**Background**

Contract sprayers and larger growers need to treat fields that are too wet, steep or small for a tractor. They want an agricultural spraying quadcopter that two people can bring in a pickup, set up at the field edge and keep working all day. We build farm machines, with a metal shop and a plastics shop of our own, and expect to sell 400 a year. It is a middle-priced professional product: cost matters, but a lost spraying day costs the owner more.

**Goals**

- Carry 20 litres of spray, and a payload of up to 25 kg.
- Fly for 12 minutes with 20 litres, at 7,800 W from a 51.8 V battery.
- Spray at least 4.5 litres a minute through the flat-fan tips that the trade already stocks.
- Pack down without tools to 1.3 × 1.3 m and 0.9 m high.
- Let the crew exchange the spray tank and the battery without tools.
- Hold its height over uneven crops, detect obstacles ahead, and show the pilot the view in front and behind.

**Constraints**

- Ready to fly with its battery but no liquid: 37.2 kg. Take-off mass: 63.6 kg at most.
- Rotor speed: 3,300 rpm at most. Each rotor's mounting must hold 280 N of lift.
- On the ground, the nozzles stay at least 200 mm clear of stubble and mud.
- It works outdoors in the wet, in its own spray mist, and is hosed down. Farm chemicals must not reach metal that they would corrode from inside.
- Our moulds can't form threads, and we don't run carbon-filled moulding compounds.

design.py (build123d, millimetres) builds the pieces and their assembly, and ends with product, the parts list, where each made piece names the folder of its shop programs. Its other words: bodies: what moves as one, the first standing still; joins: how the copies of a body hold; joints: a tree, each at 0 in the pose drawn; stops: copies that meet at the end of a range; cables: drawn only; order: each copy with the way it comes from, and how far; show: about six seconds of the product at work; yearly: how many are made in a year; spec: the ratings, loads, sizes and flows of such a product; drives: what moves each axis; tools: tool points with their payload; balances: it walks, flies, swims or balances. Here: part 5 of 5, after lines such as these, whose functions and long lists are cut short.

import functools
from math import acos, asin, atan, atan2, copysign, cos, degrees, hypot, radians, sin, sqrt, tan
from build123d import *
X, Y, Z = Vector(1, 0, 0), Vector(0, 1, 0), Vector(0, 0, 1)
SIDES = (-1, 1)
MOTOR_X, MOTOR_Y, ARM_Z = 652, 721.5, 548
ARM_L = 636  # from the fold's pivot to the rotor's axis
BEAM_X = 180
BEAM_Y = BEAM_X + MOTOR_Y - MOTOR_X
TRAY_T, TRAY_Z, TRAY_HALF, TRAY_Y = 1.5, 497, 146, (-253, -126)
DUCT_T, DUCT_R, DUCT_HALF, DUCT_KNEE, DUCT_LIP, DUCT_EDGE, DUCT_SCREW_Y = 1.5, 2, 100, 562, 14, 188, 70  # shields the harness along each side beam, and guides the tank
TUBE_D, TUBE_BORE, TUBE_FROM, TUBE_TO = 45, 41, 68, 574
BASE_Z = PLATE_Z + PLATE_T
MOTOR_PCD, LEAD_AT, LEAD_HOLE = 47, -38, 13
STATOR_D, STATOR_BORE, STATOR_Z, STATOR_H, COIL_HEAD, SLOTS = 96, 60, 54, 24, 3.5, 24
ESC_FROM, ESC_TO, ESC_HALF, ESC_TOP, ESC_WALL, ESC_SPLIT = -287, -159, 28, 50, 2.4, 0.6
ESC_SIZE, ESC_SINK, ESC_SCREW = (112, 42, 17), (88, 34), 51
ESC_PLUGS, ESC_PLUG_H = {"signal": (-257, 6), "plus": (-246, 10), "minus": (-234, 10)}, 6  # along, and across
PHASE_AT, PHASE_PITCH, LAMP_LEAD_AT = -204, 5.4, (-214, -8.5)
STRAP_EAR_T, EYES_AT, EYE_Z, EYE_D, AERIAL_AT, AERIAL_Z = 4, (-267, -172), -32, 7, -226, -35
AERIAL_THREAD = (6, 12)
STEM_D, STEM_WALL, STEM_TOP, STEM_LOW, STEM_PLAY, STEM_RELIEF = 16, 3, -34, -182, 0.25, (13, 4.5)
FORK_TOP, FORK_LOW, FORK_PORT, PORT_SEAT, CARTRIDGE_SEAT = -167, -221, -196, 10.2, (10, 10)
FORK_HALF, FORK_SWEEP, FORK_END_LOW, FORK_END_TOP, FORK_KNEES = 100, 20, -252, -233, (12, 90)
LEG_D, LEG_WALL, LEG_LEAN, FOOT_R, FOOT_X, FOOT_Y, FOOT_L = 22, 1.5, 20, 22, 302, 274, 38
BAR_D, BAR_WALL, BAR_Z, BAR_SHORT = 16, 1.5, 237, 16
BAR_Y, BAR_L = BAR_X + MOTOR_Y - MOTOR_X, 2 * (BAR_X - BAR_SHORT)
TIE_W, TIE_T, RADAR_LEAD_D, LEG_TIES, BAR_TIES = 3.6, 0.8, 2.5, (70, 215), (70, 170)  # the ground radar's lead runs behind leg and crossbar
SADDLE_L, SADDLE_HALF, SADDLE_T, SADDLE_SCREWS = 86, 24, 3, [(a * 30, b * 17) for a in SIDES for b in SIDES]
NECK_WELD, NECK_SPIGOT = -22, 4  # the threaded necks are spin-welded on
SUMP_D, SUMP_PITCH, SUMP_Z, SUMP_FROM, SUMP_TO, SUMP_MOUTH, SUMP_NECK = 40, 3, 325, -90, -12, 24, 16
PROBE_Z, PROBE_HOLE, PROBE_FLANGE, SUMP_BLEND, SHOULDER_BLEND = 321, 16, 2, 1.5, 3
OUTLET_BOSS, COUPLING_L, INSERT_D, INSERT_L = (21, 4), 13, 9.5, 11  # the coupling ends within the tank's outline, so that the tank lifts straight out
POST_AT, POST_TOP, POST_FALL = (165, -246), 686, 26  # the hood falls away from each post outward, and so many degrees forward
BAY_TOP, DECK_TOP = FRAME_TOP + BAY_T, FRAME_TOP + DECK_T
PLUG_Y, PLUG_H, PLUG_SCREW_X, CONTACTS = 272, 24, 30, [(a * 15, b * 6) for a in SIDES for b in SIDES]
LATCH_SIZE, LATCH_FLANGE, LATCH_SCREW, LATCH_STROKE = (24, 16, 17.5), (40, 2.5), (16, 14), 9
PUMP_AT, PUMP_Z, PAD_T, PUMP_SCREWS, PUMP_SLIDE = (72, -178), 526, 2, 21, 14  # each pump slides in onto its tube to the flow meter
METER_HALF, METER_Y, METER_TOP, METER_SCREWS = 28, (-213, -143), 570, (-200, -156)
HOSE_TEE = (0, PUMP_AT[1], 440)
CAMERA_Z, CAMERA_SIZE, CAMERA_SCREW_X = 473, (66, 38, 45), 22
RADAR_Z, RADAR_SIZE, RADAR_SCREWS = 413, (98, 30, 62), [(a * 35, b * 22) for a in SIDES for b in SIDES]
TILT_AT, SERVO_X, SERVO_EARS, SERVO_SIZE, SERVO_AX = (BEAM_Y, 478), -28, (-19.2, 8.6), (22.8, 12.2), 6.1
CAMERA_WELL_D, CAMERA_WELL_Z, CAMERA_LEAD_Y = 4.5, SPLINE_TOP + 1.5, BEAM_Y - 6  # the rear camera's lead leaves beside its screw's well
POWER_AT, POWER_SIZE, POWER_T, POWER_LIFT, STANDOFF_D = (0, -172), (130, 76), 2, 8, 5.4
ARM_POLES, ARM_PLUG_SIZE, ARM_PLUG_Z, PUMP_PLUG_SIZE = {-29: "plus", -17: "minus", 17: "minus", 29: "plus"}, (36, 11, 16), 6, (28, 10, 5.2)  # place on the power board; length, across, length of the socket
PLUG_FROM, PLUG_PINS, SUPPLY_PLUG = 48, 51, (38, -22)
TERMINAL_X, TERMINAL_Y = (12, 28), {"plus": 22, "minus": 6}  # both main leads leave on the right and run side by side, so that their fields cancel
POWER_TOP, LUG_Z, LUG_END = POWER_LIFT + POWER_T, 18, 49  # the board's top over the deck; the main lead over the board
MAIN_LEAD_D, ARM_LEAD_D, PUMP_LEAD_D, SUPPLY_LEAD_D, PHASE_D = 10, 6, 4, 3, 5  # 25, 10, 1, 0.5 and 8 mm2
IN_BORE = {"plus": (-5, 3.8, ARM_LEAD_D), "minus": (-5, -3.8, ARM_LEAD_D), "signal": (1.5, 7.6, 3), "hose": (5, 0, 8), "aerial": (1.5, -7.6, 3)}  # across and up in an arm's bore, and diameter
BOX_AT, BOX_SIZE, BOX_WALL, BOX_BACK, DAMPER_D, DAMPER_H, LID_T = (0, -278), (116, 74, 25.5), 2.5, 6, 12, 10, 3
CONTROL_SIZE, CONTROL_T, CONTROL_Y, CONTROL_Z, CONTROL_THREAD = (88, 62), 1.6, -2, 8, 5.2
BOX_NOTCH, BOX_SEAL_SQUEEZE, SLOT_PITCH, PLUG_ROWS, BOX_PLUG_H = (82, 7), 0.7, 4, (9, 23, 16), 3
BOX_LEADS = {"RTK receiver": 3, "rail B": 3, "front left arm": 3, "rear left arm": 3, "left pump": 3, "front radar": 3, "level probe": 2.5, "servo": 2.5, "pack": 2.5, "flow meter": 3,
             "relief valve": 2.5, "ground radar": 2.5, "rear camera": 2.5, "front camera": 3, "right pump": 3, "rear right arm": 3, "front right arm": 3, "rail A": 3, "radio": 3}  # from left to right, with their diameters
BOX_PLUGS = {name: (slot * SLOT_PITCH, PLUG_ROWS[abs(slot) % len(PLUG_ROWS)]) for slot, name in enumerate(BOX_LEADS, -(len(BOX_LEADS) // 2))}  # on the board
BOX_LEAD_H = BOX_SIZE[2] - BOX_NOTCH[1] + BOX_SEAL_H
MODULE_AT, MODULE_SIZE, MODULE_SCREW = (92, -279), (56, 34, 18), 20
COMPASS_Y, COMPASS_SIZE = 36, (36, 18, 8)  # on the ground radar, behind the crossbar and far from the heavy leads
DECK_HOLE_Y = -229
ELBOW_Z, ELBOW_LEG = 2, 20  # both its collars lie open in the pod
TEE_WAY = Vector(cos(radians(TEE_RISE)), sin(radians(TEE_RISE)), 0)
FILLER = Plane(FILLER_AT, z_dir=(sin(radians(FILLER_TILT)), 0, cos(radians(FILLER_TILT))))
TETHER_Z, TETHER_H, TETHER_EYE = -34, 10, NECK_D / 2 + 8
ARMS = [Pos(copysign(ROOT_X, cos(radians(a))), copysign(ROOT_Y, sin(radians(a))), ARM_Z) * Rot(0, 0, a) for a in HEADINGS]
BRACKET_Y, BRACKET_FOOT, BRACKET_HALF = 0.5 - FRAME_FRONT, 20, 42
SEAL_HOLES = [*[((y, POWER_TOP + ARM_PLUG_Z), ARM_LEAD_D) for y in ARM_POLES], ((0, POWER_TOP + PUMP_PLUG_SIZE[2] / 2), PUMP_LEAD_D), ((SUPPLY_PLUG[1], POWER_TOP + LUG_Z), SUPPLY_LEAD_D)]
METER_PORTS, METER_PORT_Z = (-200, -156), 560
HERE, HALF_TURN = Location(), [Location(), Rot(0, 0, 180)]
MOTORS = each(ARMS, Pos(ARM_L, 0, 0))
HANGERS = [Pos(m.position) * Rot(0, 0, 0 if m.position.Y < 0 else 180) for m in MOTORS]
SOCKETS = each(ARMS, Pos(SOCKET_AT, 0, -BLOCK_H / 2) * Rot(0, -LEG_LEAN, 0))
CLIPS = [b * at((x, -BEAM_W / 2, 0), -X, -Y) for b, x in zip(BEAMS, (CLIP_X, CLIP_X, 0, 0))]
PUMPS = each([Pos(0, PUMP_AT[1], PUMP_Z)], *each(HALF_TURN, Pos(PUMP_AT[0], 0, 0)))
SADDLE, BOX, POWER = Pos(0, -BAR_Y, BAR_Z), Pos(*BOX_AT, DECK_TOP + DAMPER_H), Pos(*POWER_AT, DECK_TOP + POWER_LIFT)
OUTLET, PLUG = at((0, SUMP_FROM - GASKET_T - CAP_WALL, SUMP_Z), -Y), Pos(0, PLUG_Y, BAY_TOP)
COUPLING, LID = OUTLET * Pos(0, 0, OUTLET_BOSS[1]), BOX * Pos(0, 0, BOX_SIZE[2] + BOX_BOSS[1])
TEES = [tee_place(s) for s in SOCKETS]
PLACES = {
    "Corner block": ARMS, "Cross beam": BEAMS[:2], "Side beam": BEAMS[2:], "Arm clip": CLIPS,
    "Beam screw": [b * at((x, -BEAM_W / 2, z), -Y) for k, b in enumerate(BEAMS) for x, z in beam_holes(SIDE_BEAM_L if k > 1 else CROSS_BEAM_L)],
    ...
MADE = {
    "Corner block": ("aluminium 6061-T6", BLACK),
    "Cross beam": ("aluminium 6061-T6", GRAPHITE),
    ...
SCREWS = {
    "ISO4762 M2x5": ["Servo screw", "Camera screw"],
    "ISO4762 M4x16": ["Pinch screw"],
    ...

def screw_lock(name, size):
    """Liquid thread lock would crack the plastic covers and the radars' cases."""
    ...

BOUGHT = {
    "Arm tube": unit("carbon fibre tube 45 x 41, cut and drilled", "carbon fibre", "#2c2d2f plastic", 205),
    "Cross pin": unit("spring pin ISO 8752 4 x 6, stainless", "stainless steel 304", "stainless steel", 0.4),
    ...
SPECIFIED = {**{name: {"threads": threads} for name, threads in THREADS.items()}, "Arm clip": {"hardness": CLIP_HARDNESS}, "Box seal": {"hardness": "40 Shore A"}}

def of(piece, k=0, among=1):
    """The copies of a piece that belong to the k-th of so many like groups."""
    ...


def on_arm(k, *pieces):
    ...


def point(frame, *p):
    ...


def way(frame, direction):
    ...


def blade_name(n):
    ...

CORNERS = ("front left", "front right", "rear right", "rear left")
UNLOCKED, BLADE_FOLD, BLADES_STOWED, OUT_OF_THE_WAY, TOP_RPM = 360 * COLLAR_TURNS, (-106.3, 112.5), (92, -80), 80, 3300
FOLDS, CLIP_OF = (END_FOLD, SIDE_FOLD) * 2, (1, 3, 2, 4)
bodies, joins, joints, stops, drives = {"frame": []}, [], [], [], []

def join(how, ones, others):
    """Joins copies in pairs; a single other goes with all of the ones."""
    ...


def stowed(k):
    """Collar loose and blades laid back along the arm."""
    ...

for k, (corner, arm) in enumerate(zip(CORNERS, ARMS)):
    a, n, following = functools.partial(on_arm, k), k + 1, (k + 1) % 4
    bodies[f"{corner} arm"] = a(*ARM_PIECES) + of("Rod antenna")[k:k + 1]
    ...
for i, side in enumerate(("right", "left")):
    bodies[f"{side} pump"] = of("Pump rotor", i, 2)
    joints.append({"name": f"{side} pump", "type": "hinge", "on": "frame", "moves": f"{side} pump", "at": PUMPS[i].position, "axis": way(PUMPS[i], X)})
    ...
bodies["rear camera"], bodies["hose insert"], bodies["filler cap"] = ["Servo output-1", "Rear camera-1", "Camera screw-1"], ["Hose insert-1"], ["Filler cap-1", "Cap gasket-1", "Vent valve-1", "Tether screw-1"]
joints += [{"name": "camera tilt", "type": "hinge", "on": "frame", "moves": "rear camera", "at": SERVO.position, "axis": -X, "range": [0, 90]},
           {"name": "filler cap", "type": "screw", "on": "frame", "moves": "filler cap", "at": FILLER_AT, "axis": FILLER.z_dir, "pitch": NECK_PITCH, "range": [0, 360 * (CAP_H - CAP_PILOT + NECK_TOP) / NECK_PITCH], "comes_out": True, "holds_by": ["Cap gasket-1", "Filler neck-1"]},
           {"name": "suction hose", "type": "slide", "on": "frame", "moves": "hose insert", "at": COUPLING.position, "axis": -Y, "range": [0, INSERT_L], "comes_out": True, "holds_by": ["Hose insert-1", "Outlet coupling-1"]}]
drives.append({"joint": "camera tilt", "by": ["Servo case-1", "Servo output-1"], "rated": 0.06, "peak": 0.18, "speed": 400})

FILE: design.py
for how, pairs in {
    "glue": [("Arm tube", "Knuckle"), ("Motor stator", "Motor base"), ("Magnet ring", "Motor bell"), ("Foot half", "Skid"), ("Harness clamp", "Side beam"), ("Battery bumper", "Battery"),
             ("Box gasket", "Electronics box"), ("Cover gasket", "Nose deck"), ("Compass", "Ground radar")],
    "press": [("Cross pin", "Knuckle"), ("Clocking pin", "Tube clamp"), ("Main terminal", "Power board"), ("Pivot bush", "Knuckle"), ("Bearing outer ring", "Motor base"), ("Bearing inner ring", "Motor shaft"), ("Motor shaft", "Motor bell"), ("Hose cartridge", "Nozzle fork"), ("Vent valve", "Filler cap"),
              ("Harness bush", "Corner block"), ("Cap gasket", "Filler cap"), ("Strainer", "Outlet cap"), ("Tether ring", "Tank"), ("Probe grommet", "Tank"), ("Level probe", "Probe grommet"),
              ("Board standoff", "Nose deck"), ("Pod nut", "Pod bracket"), ("Hood insert", "Hood"), ("Rear camera", "Servo output")],  # the standoffs and the pods' nuts are clinched, the knurled inserts melted in, and the camera's hub is splined
    "clamp": [("Tube clamp", "Arm tube"), ("Controller housing", "Arm tube"), ("Controller strap", "Arm tube")],
    "snap": [("Lead bush", "Motor base")],
    "weld": [("Filler neck", "Tank"), ("Outlet neck", "Tank")],  # spin welds
    "solder": [("Arm plug", "Power board"), ("Pump plug", "Power board")],
}.items():
    for one, other in pairs:
        join(how, of(one), of(other))
join("press", of("Cover insert"), ["Fascia-1", "Tail cover-1"])
join("glue", of("Corner block"), of("Cross beam"))  # epoxy on every tenon; the screws hold it while it cures, and stay in
join("glue", of("Corner block"), ["Side beam-2", "Side beam-1", "Side beam-1", "Side beam-2"])
join("glue", of("Box seal"), ["Electronics box-1", "Box lid-1"])
join("glue", of("Breather"), ["Power cover-1", "Box lid-1"])
join("clamp", of("Lead seal") + of("Main lead seal"), ["Power cover-1"])  # the edges of its notches bite into them as it is screwed down
join("clamp", of("Leg tie") + of("Crossbar tie"), ["Skid-1", "Crossbar-1"])
join("rests", ["Tank-1"] * 2, of("Side beam"))  # between the decks' lips, and two latches snap into its grooves
join("rests", ["Battery-1"], ["Bay plate-1"])  # on its lip, and two latches snap over it
for name in ("Rivet nut M4", "Rivet nut M5"):
    for nut, place in zip(of(name), PLACES[name]):
        x, y, _ = place.position
        joins.append([nut, f"Side beam-{1 + (x < 0)}" if abs(x) >= BEAM_X - 1 else f"Cross beam-{1 + (y > 0)}", "stake"])
for half in ("Leg socket", "Front tee half", "Back tee half"):
    join("clamp", of(half), ["Skid-2", "Skid-1", "Skid-1", "Skid-2"])
join("clamp", of("Front tee half") + ["Radar saddle-1"], ["Crossbar-1", "Crossbar-1", "Crossbar-2", "Crossbar-2", "Crossbar-1"])


# Order of assembly
def put(names, source=None, travel=40):
    return {"put": names, **({"from": source, "travel": travel} if source else {})}


def group(name, steps, source, travel):
    return [{"group": name, "steps": steps}, put([f"@{name}"], source, travel)]


def bolts_back(held):
    return {"aside": {bolt: way(place, X) * LATCH_STROKE for bolt, place in zip(of(f"{held} bolt"), PLACES[f"{held} bolt"])}}


def driven(names, travel=40):
    """Screws and fittings go in along their own axes; those that share a direction go in one step."""
    ways = {}
    for name in names:
        piece, _, number = name.rpartition("-")
        ways.setdefault(tuple(round(v, 5) for v in way(PLACES[piece][int(number) - 1], Z)), []).append(name)
    return [put(same, source, travel) for source, same in ways.items()]


def arm_steps(k):
    a, out, left, corner = functools.partial(on_arm, k), way(ARMS[k], X), way(ARMS[k], Y), CORNERS[k]
    rings = lambda i: [a("Bearing outer ring")[i], a("Bearing inner ring")[i]]
    bell = [put(a("Motor bell")), put(a("Motor shaft"), Z, 65), put(a("Magnet ring"), -Z, 45)]
    motor = [put(a("Motor base")), put(rings(1), -Z), put(a("Outer spacer", "Inner spacer"), -Z, 30), put(rings(0), -Z, 15), put(a("Motor stator"), Z), *group(f"{corner} bell", bell, Z, 45), put(a("End washer"), -Z, 10), *driven(a("End screw"))]
    hanger = [put(a("Nozzle fork")), put(a("Hose cartridge"), Z, 30), put(a("Stem"), Z), *driven(a("Stem screw")[1:], 10), put(a("Branch tee"), way(HANGERS[k], Y), 15),
              put(a("Nozzle body"), -Z, 15), put(a("Tip seal"), -Z, 10), put(a("Spray tip"), -Z, 10), put(a("Nozzle cap"), -Z, 30)]
    bracket = [put(a("Pod bracket")), *driven(a("Pod nut"), 10), put(a("Hose grommet"), Z, 10)]
    controller = [put(a("Controller housing")), put(a("Speed controller"), -Z, 65), *driven(a("Controller screw"))]
    return [put(a("Knuckle")), *driven(a("Pivot bush"), 20), put(a("Arm tube"), out, 75), *driven(a("Cross pin"), 15),
            *group(f"{corner} collar", [put(a("Lock collar")), put(a("Collar O-ring"), out, 12)], out, 560), put(a("Tube clamp"), out, 80), *driven(a("Clocking pin"), 20),
            put(a("Motor plate"), Z, 10), *driven(a("Plate screw")), *driven(a("Clamp screw")), put(a("Wave washer"), Z, 10), *group(f"{corner} motor", motor, Z, 15), *driven(a("Motor screw"), 25), put(a("Lead bush"), -Z, 15),
            put(a("Hanger post"), -Z, 10), *group(f"{corner} bracket", bracket, -Z, 40), put(a("Stem seat"), -Z, 10), *driven(a("Hanger screw"), 70),
            *group(f"{corner} hanger", hanger, -Z, 60), *driven(a("Stem screw")[:1], 10), put(a("Hose elbow"), Z, 15),  # each hose joint is made and tugged in the open
            put(a("Right pod shell"), -left, 70), *driven(a("Pod screw")[:2], 45),
            put(a("Pod lamp"), left), put(a("Left pod shell"), left, 70), *driven(a("Pod screw")[2:], 45),
            *group(f"{corner} controller", controller, Z, 30), put(a("Controller strap"), -Z, 30), *driven(a("Strap screw")), *([put(of("Rod antenna")[k:k + 1], -Z, 15)] if k < 2 else [])]


def propeller_steps(k):
    a = functools.partial(on_arm, k)
    steps = [put(a("Lower hub")), put(a("Blade sleeve"), Z, 15), put(a("Blade spring"), Z, 20), put(a("Blade washer")[::2], Z, 20), put([blade_name(2 * k), blade_name(2 * k + 1)], Z, 60), put(a("Blade washer")[1::2], Z, 10),
             put(a("Upper hub"), Z, 10), *driven(a("Blade screw")), put(a("Blade nut washer"), -Z, 15), put(a("Blade nut"), -Z, 15)]
    return [*group(f"{CORNERS[k]} propeller", steps, Z, 30), *driven(a("Hub screw"))]


order = [put(["Cross beam-1"]), put(["Corner block-1"], -X), put(["Corner block-2"], X), put(of("Side beam"), Y),
         *group("rear frame", [put(["Cross beam-2"]), put(["Corner block-3"], X), put(["Corner block-4"], -X)], Y, 40), *driven(of("Beam screw")), *driven(of("Rivet nut M4") + of("Rivet nut M5"), 15),
         *[put([name], way(clip, X), 10) for name, clip in zip(of("Arm clip"), CLIPS)], *driven(of("Clip screw"), 20),
         put(of("Harness clamp", 0, 2), -X, 10), put(of("Harness clamp", 1, 2), X, 10),
         *driven(of("Collar switch"))]
for i, (skid, ends) in enumerate(zip(of("Skid"), ((1, 2), (0, 3)))):
    steps = [put([skid]), *[put(on_arm(k, "Leg socket"), way(SOCKETS[k], Z), 45) for k in ends], put(of("Foot half", i, 2)[::2], -Z, 15), put(of("Foot half", i, 2)[1::2], Z, 15)]
    order += group(f"skid {i + 1}", steps, -Z, 10)
order += [*driven(of("Socket screw"), 75), *driven(of("Pinch screw"), 20)]
for k, tee in enumerate(TEES):
    order += [put(on_arm(k, "Back tee half"), way(tee, -Z), 20)] if way(tee, Z).Z < 0 else [put(on_arm(k, "Front tee half"), way(tee, Z), 20)]
order += [put([bar], way(TEES[k], Z) * copysign(1, way(TEES[k], Z).Z) * -1, 30) for bar, k in zip(of("Crossbar"), (0, 2))]
for k, tee in enumerate(TEES):
    order += [put(on_arm(k, "Front tee half"), way(tee, Z), 20)] if way(tee, Z).Z < 0 else [put(on_arm(k, "Back tee half"), way(tee, -Z), 20)]
order += [*driven(of("Tee screw"), 20), put(["Radar saddle-1"], Z, 25), put(["Ground radar-1"], -Z, 10), *driven(of("Saddle screw"), 20), put(["Compass-1"], Z, 10), {"put": of("Leg tie") + of("Crossbar tie"), "in_place": "tied"},
          *[put(of("Tank latch", i, 2) + of("Tank bolt", i, 2), -Z, 10) for i in range(2)], *driven(of("Tank latch screw"), 15),
          put(of("Battery rail"), -Y, 10), *driven(of("Rail screw"), 25), put(["Radar bracket-1"], -Z, 10),
          *group("servo", [put(["Servo bracket-1"]), put(["Servo case-1", "Servo output-1"], X, 25), *driven(of("Servo screw"), 15)], -Z, 10), *driven(of("Bracket screw"), 15),
          put(["Front camera-1", "Front radar-1"], -Y, 10), *driven(of("Sensor screw"), 15), put(["Rear camera-1"], X, 10), *driven(of("Camera screw"), 35)]
tank = [put(["Tank-1"]), put(["Filler neck-1"], FILLER.z_dir, 10), put(["Outlet neck-1"], -Y, 10), put(["Tether ring-1"], FILLER.z_dir), put(["Probe grommet-1"], Y, 15), put(["Level probe-1"], Y, 20),
        *group("outlet", [put(["Outlet cap-1"]), put(["Strainer-1"], Y, 20)], -Y, 45)]
cap = [put(["Filler cap-1"]), put(["Cap gasket-1"], -FILLER.z_dir, 25), put(["Vent valve-1"], FILLER.z_dir, 20), *driven(["Tether screw-1"], 15)]
box = [put(["Electronics box-1"]), put(of("Damper"), -Z, 15), put(["Flight control board-1"], Z, 30), *driven(of("Control board screw"), 35), put(["Box seal-1"], Z, 15), put(["Box gasket-1"], Z, 10)]
lid = [put(["Box lid-1"]), put(["Box seal-2"], -Z, 10), put(["Breather-2"], Z, 5)]
power = [put(["Power board-1"]), put(of("Arm plug") + of("Pump plug") + of("Main terminal"), Z, 10)]
deck = [put(["Nose deck-1"]), put(of("Deck edging") + of("Slot edging"), Z, 10), put(of("Board standoff"), -Z, 15), put(["Cover gasket-1"], Z, 15), *group("power board", power, Z, 10), put(of("Cover post"), Z, 15), *group("flight controller", box, Z, 10), *driven(of("Damper screw"), 15),
        put(["RTK receiver-1", "Radio-1"], Z, 10), *driven(of("Module screw"), 15)]
bay = [put(["Bay plate-1"]), put(of("Bay edging"), Z, 10), put(["Battery socket-1", *of("Battery contact")], Z, 10), *driven(of("Battery socket screw"), 15),
       *[put(of("Battery latch", i, 2) + of("Battery bolt", i, 2), Z, 10) for i in range(2)], *driven(of("Latch screw"), 15), put(of("Latch nut"), -Z, 15)]
tray = [put(["Belly tray-1"]), put(of("Grommet"), Z, 10), put(["Flow meter-1"], Z, 10), *driven(of("Meter screw"), 15), put(["Relief valve-1"], -Y, 10)]
for i, pump in enumerate(PUMPS):
    tray += [{"group": f"pump {i + 1}", "steps": [put(of("Pump head", i, 2) + of("Pump rotor", i, 2)), put(of("Pump pad", i, 2), -Z, 15)]}, {"put": [f"@pump {i + 1}"], "path": [way(pump, X) * PUMP_SLIDE, Z * 30]}]
tray += driven(of("Pump screw"), 15)
hood = [put(["Hood-1"]), put(of("Hood insert"), -Z, 25), put(of("RTK antenna"), Z, 15), put(of("Antenna nut"), -Z, 115)]

order += [*group("deck", deck, Z, 20), *group("bay", bay, Z, 20), *driven(of("Deck screw"), 15),
          *group("tail", [put(["Tail cover-1"]), put(of("Cover insert", 1, 2), -Y, 15)], Y, 20), *driven(of("Cover screw", 1, 2), 35),
          *group("pump tray", tray, -Z, 80), *driven(of("Tray screw"), 15), put(["Suction tee-1"], -Y, 20)]
for k, corner in enumerate(CORNERS):
    order += [*group(f"{corner} arm", arm_steps(k), way(ARMS[k], X), 60), put(on_arm(k, "Pivot washer"), Z, 10), put(on_arm(k, "Pivot screw"), Z, 75),
              put(on_arm(k, "Pivot nut washer"), -Z, 12), put(on_arm(k, "Pivot nut"), -Z, 12), put(on_arm(k, "Harness bush"), way(ARMS[k], -X), 10)]
# The finished leads are laid and plugged in now; ducts, glands and covers then close over them
order += [*[put([duct], way(place, -X), 40) for duct, place in zip(of("Harness duct"), HALF_TURN)], *driven(of("Duct screw"), 15), *group("lid", lid, Z, 15), *driven(of("Lid screw"), 15),
          *group("fascia", [put(["Fascia-1"]), put(of("Cover insert", 0, 2), Y, 15)], -Y, 160), *driven(of("Cover screw", 0, 2), 170),
          put(of("Lead seal") + of("Main lead seal"), Z, 40), put(["Power cover-1"], Z, 45), *driven(of("Power cover screw"), 15), put(["Breather-1"], Z, 5), *group("hood", hood, Z, 80), *driven(of("Hood screw"), 15),
          {"group": "tank", "steps": tank}, {**put(["@tank"], Z, 420), **bolts_back("Tank")}, put(["Outlet coupling-1", "Hose insert-1"], -Y, 15), *group("cap", cap, FILLER.z_dir, 25),
          *[step for k in range(4) for step in propeller_steps(k)], {**put(["Battery-1", *of("Battery bumper")], Z, 300), **bolts_back("Battery")}]


# Cables and hoses. The small leads' keyed plugs at the bought units, the suction hose's clip and the braided sleeve at each fold are left out,
# and so are the collar switches' thin tails, which leave by the slots of the harness bushes and plug into the arms' signal leads
def lead(d, finish, *legs):
    """Runs through the corners of (body, frame, points) legs, and rounds each corner; a leg marked "curved" passes through its points."""
    corners, radius = [(body, point(frame, *p)) for body, frame, points, *_ in legs for p in points], BEND * d
    curved = ["curved" in leg[3:] for leg in legs for _ in leg[2]]
    through = [[*corners[0], (corners[1][1] - corners[0][1]).normalized()]]
    for (_, a), (body, b), (_, c), smooth in zip(corners, corners[1:], corners[2:], curved[1:]):
        before, after = (b - a).normalized(), (c - b).normalized()
        half = 0 if smooth else radians(before.get_angle(after)) / 2
        middle = [body, b + (after - before).normalized() * (radius / cos(half) - radius) if half > 0.01 else b, (before + after).normalized()]
        through += [[body, b - before * radius * tan(half), before], *[middle] * (half > 0.4), [body, b + after * radius * tan(half), after]] if half > 0.05 else [middle]
    through.append([*corners[-1], (corners[-1][1] - corners[-2][1]).normalized()])
    return {"d": d, "finish": finish, "through": [p for p, q in zip(through, [None] + through) if not q or (p[1] - q[1]).length > 0.5]}


def fixed(side, *points):
    """A leg in the frame, given for the right side."""
    return "frame", HERE, [(side * x, y, z) for x, y, z in points]


def out_of_box(name):
    """From a lead's plug on the flight control board, up to the height of the gland; given for the right side."""
    x, y = abs(BOX_PLUGS[name][0]), BOX_AT[1] + CONTROL_Y + BOX_PLUGS[name][1]
    return (x, y, BOX.position.Z + CONTROL_Z + CONTROL_T + BOX_PLUG_H), (x, y, BOX_LEAD_Z)


def from_box(name, drop, *points):
    """A leg from the flight controller, down through the deck to a height, and on."""
    x = abs(BOX_PLUGS[name][0])
    return fixed(copysign(1, BOX_PLUGS[name][0]), *out_of_box(name), (x, DECK_HOLE_Y, BOX_LEAD_Z), (x, DECK_HOLE_Y, drop), *points)


def box_lead(name, drop, *points):
    return lead(BOX_LEADS[name], DARK, from_box(name, drop, *points))


def in_duct(name):
    """Both ends of a lead's run beside the tank."""
    x, z = IN_DUCT[name]
    return (x, -DUCT_RUN, z), (x, DUCT_RUN, z)


def coil(y, z, hand):
    """The leads lie in a loose helix in each arm; it pays out the 65 mm that the fold takes."""
    steps, points = COIL_STEPS * COIL_TURNS + COIL_EASE, []
    for k in range(steps + 1):
        from_end = min(k, steps - k)
        turned = from_end ** 2 / 2 / COIL_EASE if from_end < COIL_EASE else from_end - COIL_EASE / 2
        angle = atan2(z, y) + radians(360 / COIL_STEPS * (turned if k == from_end else -turned))
        r = COIL_R - (COIL_R - hypot(y, z)) * cos(radians(90 * min(from_end / COIL_STEPS, 1))) ** 2
        points.append((COIL_FROM + k * (COIL_TO - COIL_FROM) / steps, hand * r * cos(angle), r * sin(angle)))
    return points


COIL_FROM, COIL_TO, COIL_R, COIL_TURNS, COIL_STEPS, COIL_EASE = 14, 356, 12, 4, 8, 2
BEND, RED, DARK, CLEAR_HOSE = 3.25, "#a02020 rubber", "black rubber", "#dfe6ea plastic"
BOX_LEAD_Z, PLUG_END, DUCT_RUN = BOX.position.Z + BOX_LEAD_H, PLUG_FROM + ARM_PLUG_SIZE[0], DUCT_HALF + 10
(FRONT_PLUS, PLUG_Z), (FRONT_MINUS, _), (REAR_MINUS, _), (REAR_PLUS, _), (PUMP_LEAD_Y, PUMP_LEAD_Z), (SUPPLY_Y, MAIN_Z) = [(POWER_AT[1] + y, DECK_TOP + z) for (y, z), _ in SEAL_HOLES]
IN_DUCT = {"hose": (163.3, 521.3), "minus": (165.6, 528.4), "plus": (165.6, 534.5), "signal": (159.6, 529), "tail": (159.6, 534.5), "main minus": (162.9, 542.6), "main plus": (162.9, 552.7)}  # across and up
ESC_UNDER, TUBE_END, RADIO_BACK = ESC_TOP - ESC_WALL - ESC_SIZE[2], TUBE_TO - ARM_L, MODULE_AT[1] + MODULE_SIZE[1] / 2
cables = []
for k, corner in enumerate(CORNERS):
    side, hand, arm = (-1, 1, 1, -1)[k], (-1) ** k, f"{corner} arm"

    def outward(name, start, *points):
        """Through the bush, the corner block, the fold and the knuckle, then on from the motor's axis."""
        y, z, _ = IN_BORE[name]
        return (("frame", ARMS[k], [(start, hand * y, z), (-8, hand * y, z)]), (arm, ARMS[k], [(8, hand * y, z)]), (arm, ARMS[k], coil(y, z, hand), "curved"),
                (arm, MOTORS[k], [(x, hand * y, z) for x, y, z in points]))

    def rear(name, *points):
        return *points, (IN_DUCT[name][0], points[-1][1], IN_DUCT[name][1]), in_duct(name)[1]

    if k < 2:
        ways = {"plus": (-88, fixed(side, (PLUG_END, FRONT_PLUS, PLUG_Z), (122, FRONT_PLUS, PLUG_Z))), "minus": (-100, fixed(side, (PLUG_END, FRONT_MINUS, PLUG_Z), (126, FRONT_MINUS, PLUG_Z))),
                "hose": (-77, fixed(side, (24, METER_PORTS[0], METER_PORT_Z), (62, METER_PORTS[0], METER_PORT_Z), (100, -221, ARM_Z))), "signal": (-80, from_box(arm, 572, (110, DECK_HOLE_Y, 572), (124, -219, 557)))}
    else:
        ways = {"plus": (-88, fixed(side, *rear("plus", (PLUG_END, REAR_PLUS, PLUG_Z), (123, REAR_PLUS, PLUG_Z), (123, REAR_PLUS, IN_DUCT["plus"][1])), (152, 150, 535), (147, 180, 552))),
                "minus": (-88, fixed(side, *rear("minus", (PLUG_END, REAR_MINUS, PLUG_Z), (113, REAR_MINUS, PLUG_Z)), (152, 150, 528), (147, 180, 544))),
                "hose": (-95, fixed(side, *rear("hose", (24, METER_PORTS[1], METER_PORT_Z), (50, METER_PORTS[1], METER_PORT_Z), (78, -132, 550), (118, -132, IN_DUCT["hose"][1])), (134, 150, 521), (131, 180, ARM_Z))),
                "signal": (-90, from_box(arm, 566, (52, DECK_HOLE_Y, 566), (52, -210, 574), (52, -133, 574), (134, -133, 574), (148, -128, 533), *in_duct("signal"), (140, 142, 531), (139, 172, 556)))}
    ends = {name: [(x, 0, IN_BORE[name][1]), (x, 0, ESC_UNDER - ESC_PLUG_H)] for name, (x, _) in ESC_PLUGS.items()}
    ends["hose"] = [(-255, 8, -6), (-200, 8, -6), (-120, 0, -14), (TUBE_END + 4, 0, -14), (-36, 0, ELBOW_Z), (-8, 0, ELBOW_Z)]
    for name, finish in (("plus", RED), ("minus", DARK), ("signal", DARK), ("hose", CLEAR_HOSE)):
        start, leg = ways[name]
        cables.append(lead(IN_BORE[name][2], finish, leg, *outward(name, start, *ends[name])))
    if k < 2:
        start = [(110, RADIO_BACK, 590), (110, -243, 590), (119, -210, 590)] if side > 0 else [(-100, RADIO_BACK, 588), (-100, -242, 588), (119, -242, 588), (119, -210, 591)]
        cables.append(lead(IN_BORE["aerial"][2], DARK, fixed(side, *start, (119, -210, 540)), *outward("aerial", -84, (-250, 0, -12), (AERIAL_AT, 0, -12), (AERIAL_AT, 0, AERIAL_Z + AERIAL_THREAD[1]))))
    for y, x, z in ((-PHASE_PITCH, -1.5, 11), (0, 3, 6), (PHASE_PITCH, -1.5, 11)):  # phases
        cables.append(lead(PHASE_D, DARK, (arm, MOTORS[k], [(PHASE_AT, y, ESC_UNDER - ESC_PLUG_H / 2), (PHASE_AT, y, z), (-100, y, z), (LEAD_AT + x, y / 2, z), (LEAD_AT + x, y / 2, STATOR_Z - COIL_HEAD)])))
    cables.append(lead(2, DARK, (arm, MOTORS[k], [(*LAMP_LEAD_AT, ESC_UNDER), (*LAMP_LEAD_AT, 14), (-190, -13, 0), (-50, -13, 0), (-50, -17, -32), (-88, -17, -32), (-100, -6, -30), (-100, -6, -38.6)])))  # lamp
    cables.append(lead(6, CLEAR_HOSE, (arm, MOTORS[k], [(0, 0, ELBOW_Z - 7), (0, 0, STEM_LOW - 6)])))  # down the stem
    for s in SIDES:
        cables.append(lead(6, CLEAR_HOSE, (arm, HANGERS[k], [(s * 6, PORT_SEAT + 7.5, FORK_PORT), (s * 44, PORT_SEAT + 7.5, FORK_PORT), (s * FORK_HALF, FORK_SWEEP, -209), (s * FORK_HALF, FORK_SWEEP, FORK_END_TOP - 6)])))
for pole, finish, down, up, rise in (("plus", RED, 149, 137, 48), ("minus", DARK, IN_DUCT["main minus"][0], 141.3, 48)):
    y, (x, z) = POWER_AT[1] + TERMINAL_Y[pole], IN_DUCT[f"main {pole}"]
    cables.append(lead(MAIN_LEAD_D, finish, fixed(1, (40, PLUG_Y, z + rise), (146, PLUG_Y, z + rise), (160, up + rise, z + rise), (x, up, z), (x, y, z), (down, y, MAIN_Z), (LUG_END, y, MAIN_Z))))
for side, hand, rail, module in ((-1, "left", "rail B", "RTK receiver"), (1, "right", "rail A", "radio")):
    pump_y, supply_x, module_x = PUMP_AT[1], abs(BOX_PLUGS[rail][0]), abs(BOX_PLUGS[module][0])
    cables += [
        lead(PUMP_LEAD_D, DARK, fixed(side, (PLUG_FROM + PUMP_PLUG_SIZE[0], PUMP_LEAD_Y, PUMP_LEAD_Z), (119, PUMP_LEAD_Y, PUMP_LEAD_Z), (119, PUMP_LEAD_Y, 563), (86, PUMP_LEAD_Y, 563), (86, PUMP_LEAD_Y, PUMP_Z + 22))),
        lead(SUPPLY_LEAD_D, RED, fixed(side, *out_of_box(rail), (supply_x, -225, BOX_LEAD_Z), (110, -225, MAIN_Z), (110, SUPPLY_Y, MAIN_Z), (SUPPLY_PLUG[0], SUPPLY_Y, MAIN_Z), (SUPPLY_PLUG[0], SUPPLY_Y, 600))),
        box_lead(f"{hand} pump", 538, (60, DECK_HOLE_Y, 538), (60, pump_y - 28, 538)),
        lead(BOX_LEADS[module], DARK, fixed(side, *out_of_box(module), (module_x, -230, BOX_LEAD_Z), (72, -230, 595), (72, RADIO_BACK, 595))),
        lead(8, CLEAR_HOSE, fixed(side, (8, pump_y, HOSE_TEE[2]), (PUMP_AT[0], pump_y, HOSE_TEE[2]), (PUMP_AT[0], pump_y, PUMP_Z - 22))),
        lead(8, CLEAR_HOSE, fixed(side, (54, pump_y, PUMP_Z), (22, pump_y, PUMP_Z)))]
BEHIND_LEG, BEHIND_BAR, RADAR_TOP = (LEG_D + RADAR_LEAD_D) / 2, (BAR_D + RADAR_LEAD_D) / 2, BAR_Z - BAR_D / 2
TO_TAIL = [(10, -208, 574), (46, -190, 574), (46, -128, 574), (136, -128, 574), (149, -123, 539), *in_duct("tail"), (119, 150, 550), (119, 215, 504), (119, BEAM_Y, 504)]
cables += [
    lead(12, CLEAR_HOSE, ("hose insert", COUPLING, [(0, 0, COUPLING_L + 6), (0, 0, COUPLING_L + 22)]), fixed(1, (0, HOSE_TEE[1], SUMP_Z), (0, HOSE_TEE[1], HOSE_TEE[2] - 12))),
    lead(4, CLEAR_HOSE, fixed(1, (0, DECK_HOLE_Y, PUMP_Z - 13), (0, DECK_HOLE_Y, TRAY_Z - 16), (0, -202, TRAY_Z - 30))),  # bleeds the air out under the tray
    box_lead("relief valve", 558, (0, DECK_HOLE_Y, 546), (0, DECK_HOLE_Y, PUMP_Z + 11)),
    box_lead("flow meter", 558, (0, METER_Y[0], 558)),
    box_lead("front radar", 542, (22, DECK_HOLE_Y, 522), (22, DECK_HOLE_Y, RADAR_Z), (0, -242, RADAR_Z), (0, BRACKET_Y, RADAR_Z)),
    box_lead("front camera", 542, (22, DECK_HOLE_Y, 522), (22, DECK_HOLE_Y, CAMERA_Z), (0, -242, CAMERA_Z), (0, BRACKET_Y, CAMERA_Z)),
    box_lead("level probe", 542, (17.5, DECK_HOLE_Y, 522), (17.5, DECK_HOLE_Y, 484), (22, -126, 484), (22, -124, 400), (30, -78, 338), (28, -48, PROBE_Z), (28, SUMP_TO + 40, PROBE_Z), (0, SUMP_TO + 40, PROBE_Z), (0, SUMP_TO + 24, PROBE_Z)),
    lead(RADAR_LEAD_D, DARK, from_box("ground radar", 556, (12, -220, 546), (40, -218, 530), (60, -214, 512), (110, -220, 508), (156, -222, 504)),
         ("frame", TEES[1], [(0, 252, 19), (0, 226, BEHIND_LEG), (0, 58, BEHIND_LEG), (0, 44, BEHIND_LEG + 3), (0, 0, BEHIND_LEG + 3), TEE_WAY * 50 + Z * (BEHIND_BAR + 3), TEE_WAY * 62 + Z * BEHIND_BAR, TEE_WAY * 180 + Z * BEHIND_BAR]),
         fixed(1, (54, 10 - BAR_Y, BAR_Z - BAR_D + 2), (SADDLE_L / 2, 10 - BAR_Y, BAR_Z - BAR_D + 2))),
    lead(RADAR_LEAD_D, DARK, fixed(1, (36, COMPASS_Y - BAR_Y, RADAR_TOP), (36, COMPASS_Y - BAR_Y, RADAR_TOP + 9), (22, COMPASS_Y - BAR_Y, RADAR_TOP + 9), (COMPASS_SIZE[0] / 2, COMPASS_Y - BAR_Y, RADAR_TOP + 6))),  # compass
    box_lead("servo", 574, *TO_TAIL, (62, BEAM_Y, 486), (15.9 - SERVO_X, BEAM_Y, 486)),
    lead(BOX_LEADS["rear camera"], DARK, from_box("rear camera", 574, *TO_TAIL, (56, *TILT_AT)), ("rear camera", HERE, [(14, CAMERA_LEAD_Y, TILT_AT[1])])),
    box_lead("pack", 574, (4, -200, 574), (40, -183, 574), (40, -124.5, 574), (140, -124.5, 574), *in_duct("main plus"), (160, 137, 553), (160, 190, 602), (140, PLUG_Y - 6, 602), (40, PLUG_Y - 6, 602)),
    lead(2.5, DARK, fixed(-1, (*POST_AT, POST_TOP - 4), (*POST_AT, 596), (136, MODULE_AT[1], 592), (120, MODULE_AT[1], 592))),
    lead(2.5, DARK, fixed(1, (*POST_AT, POST_TOP - 4), (*POST_AT, 602), (70, -241, 602), (60, -246, 588), (-82, -246, 588), (-82, RADIO_BACK, 588))),
    lead(1.5, DARK, ("frame", PLACES["Tether ring"][0], [(-TETHER_EYE, 0, TETHER_Z), (-TETHER_EYE, 0, -20), (-TETHER_EYE - 5, 0, 4), (-52, 0, 22), (-30, 0, 28)]), ("filler cap", PLACES["Tether ring"][0], [(-10, 0, 22), (-2, 0, 8.2)]))]
# Rails: 51.8 V from the pack through its switch and fuse, 175 A in hover at the full 25 kg and 400 A for seconds, by a pair of 25 mm2 leads along the right beam to the power board.
# From there 51.8 V goes to each speed controller (10 mm2; 44 A in hover, 100 A at most), which drives its motor by three phases (8 mm2; 64 A and 116 A) and feeds its lamp,
# and to each pump's own driver (1.2 A, fused). Two fused 20 W converters (1.67 A) give two separate 12 V rails, each by its own lead to the flight control board.
# The controller (0.08 A), the radio (0.33 A) and the RTK receiver (0.17 A) draw from either rail through diodes. A also feeds both cameras (0.92 A);
# B both radars, the compass, relief valve, flow meter, level probe and the servo's own 5 V regulator (0.9 A).
# Each outlet has an electronic fuse that holds a short, within microseconds, to what its rail can spare: no shorted lead stops the controller, the radio or the receiver.
# Each speed controller has its own throttle line. Two CAN buses at 125 kbit/s, each a star ended at its middle, bring the controllers' telemetry, and that of radars, compass and pack;
# serial lines run to the RTK receiver and the radio, and both cameras' video to the radio; pulse outputs to the pumps and the servo; a MOSFET to the relief valve; inputs from the flow meter, the level probe and, through the arms' signal leads, the collar switches.
# The remote disarms the motors; the pack's switch cuts all rails.

spin_up = {f"{corner} rotor": 1440 for corner in CORNERS}
product = {
    "name": "Agricultural spraying quadcopter drone, 20 L",
    "yearly": 400,
    "pieces": {**{name: {"folder": name.lower().replace(" ", "_"), "material": material, "finish": finish, **SPECIFIED.get(name, {})} for name, (material, finish) in MADE.items()},
               **{name: {"bought": size + screw_lock(name, size), "finish": "blackened steel", "material": "stainless steel 304"} for size, names in SCREWS.items() for name in names}, **BOUGHT},
    "bodies": bodies, "joins": joins, "joints": joints, "stops": stops, "drives": drives, "cables": cables, "order": order,
    "tools": [{"on": "Tank-1", "at": [0, 0, ARM_Z], "payload_kg": 25}],
    "balances": True,
    "show": [{"move": {**spin_up, "right pump": 1440, "left pump": 1440, "camera tilt": 90}, "seconds": 3.5, "steady": True},
             {"move": {joint: value for k in range(4) for joint, value in stowed(k).items()}, "seconds": 1},
             {"move": {f"{corner} fold": fold for corner, fold in zip(CORNERS, FOLDS)}, "seconds": 2}],
    "spec": {"grams": 37200, "size": [None, None, 785], "volts": 51.8, "watts": 7800, "run_hours": 0.2, "rpm": TOP_RPM, "use": "outdoor, wet",
             "loads": [{"on": "Motor plate-1", "newtons": 280, "way": Z, "at": point(MOTORS[0], 0, 0, BASE_Z)}],
             "flows": [{"of": "water", "bar": 0.05, "in": FILLER.offset(NECK_WELD).origin, "out": point(OUTLET, 0, 0, 2), "bore": 6}]},
}
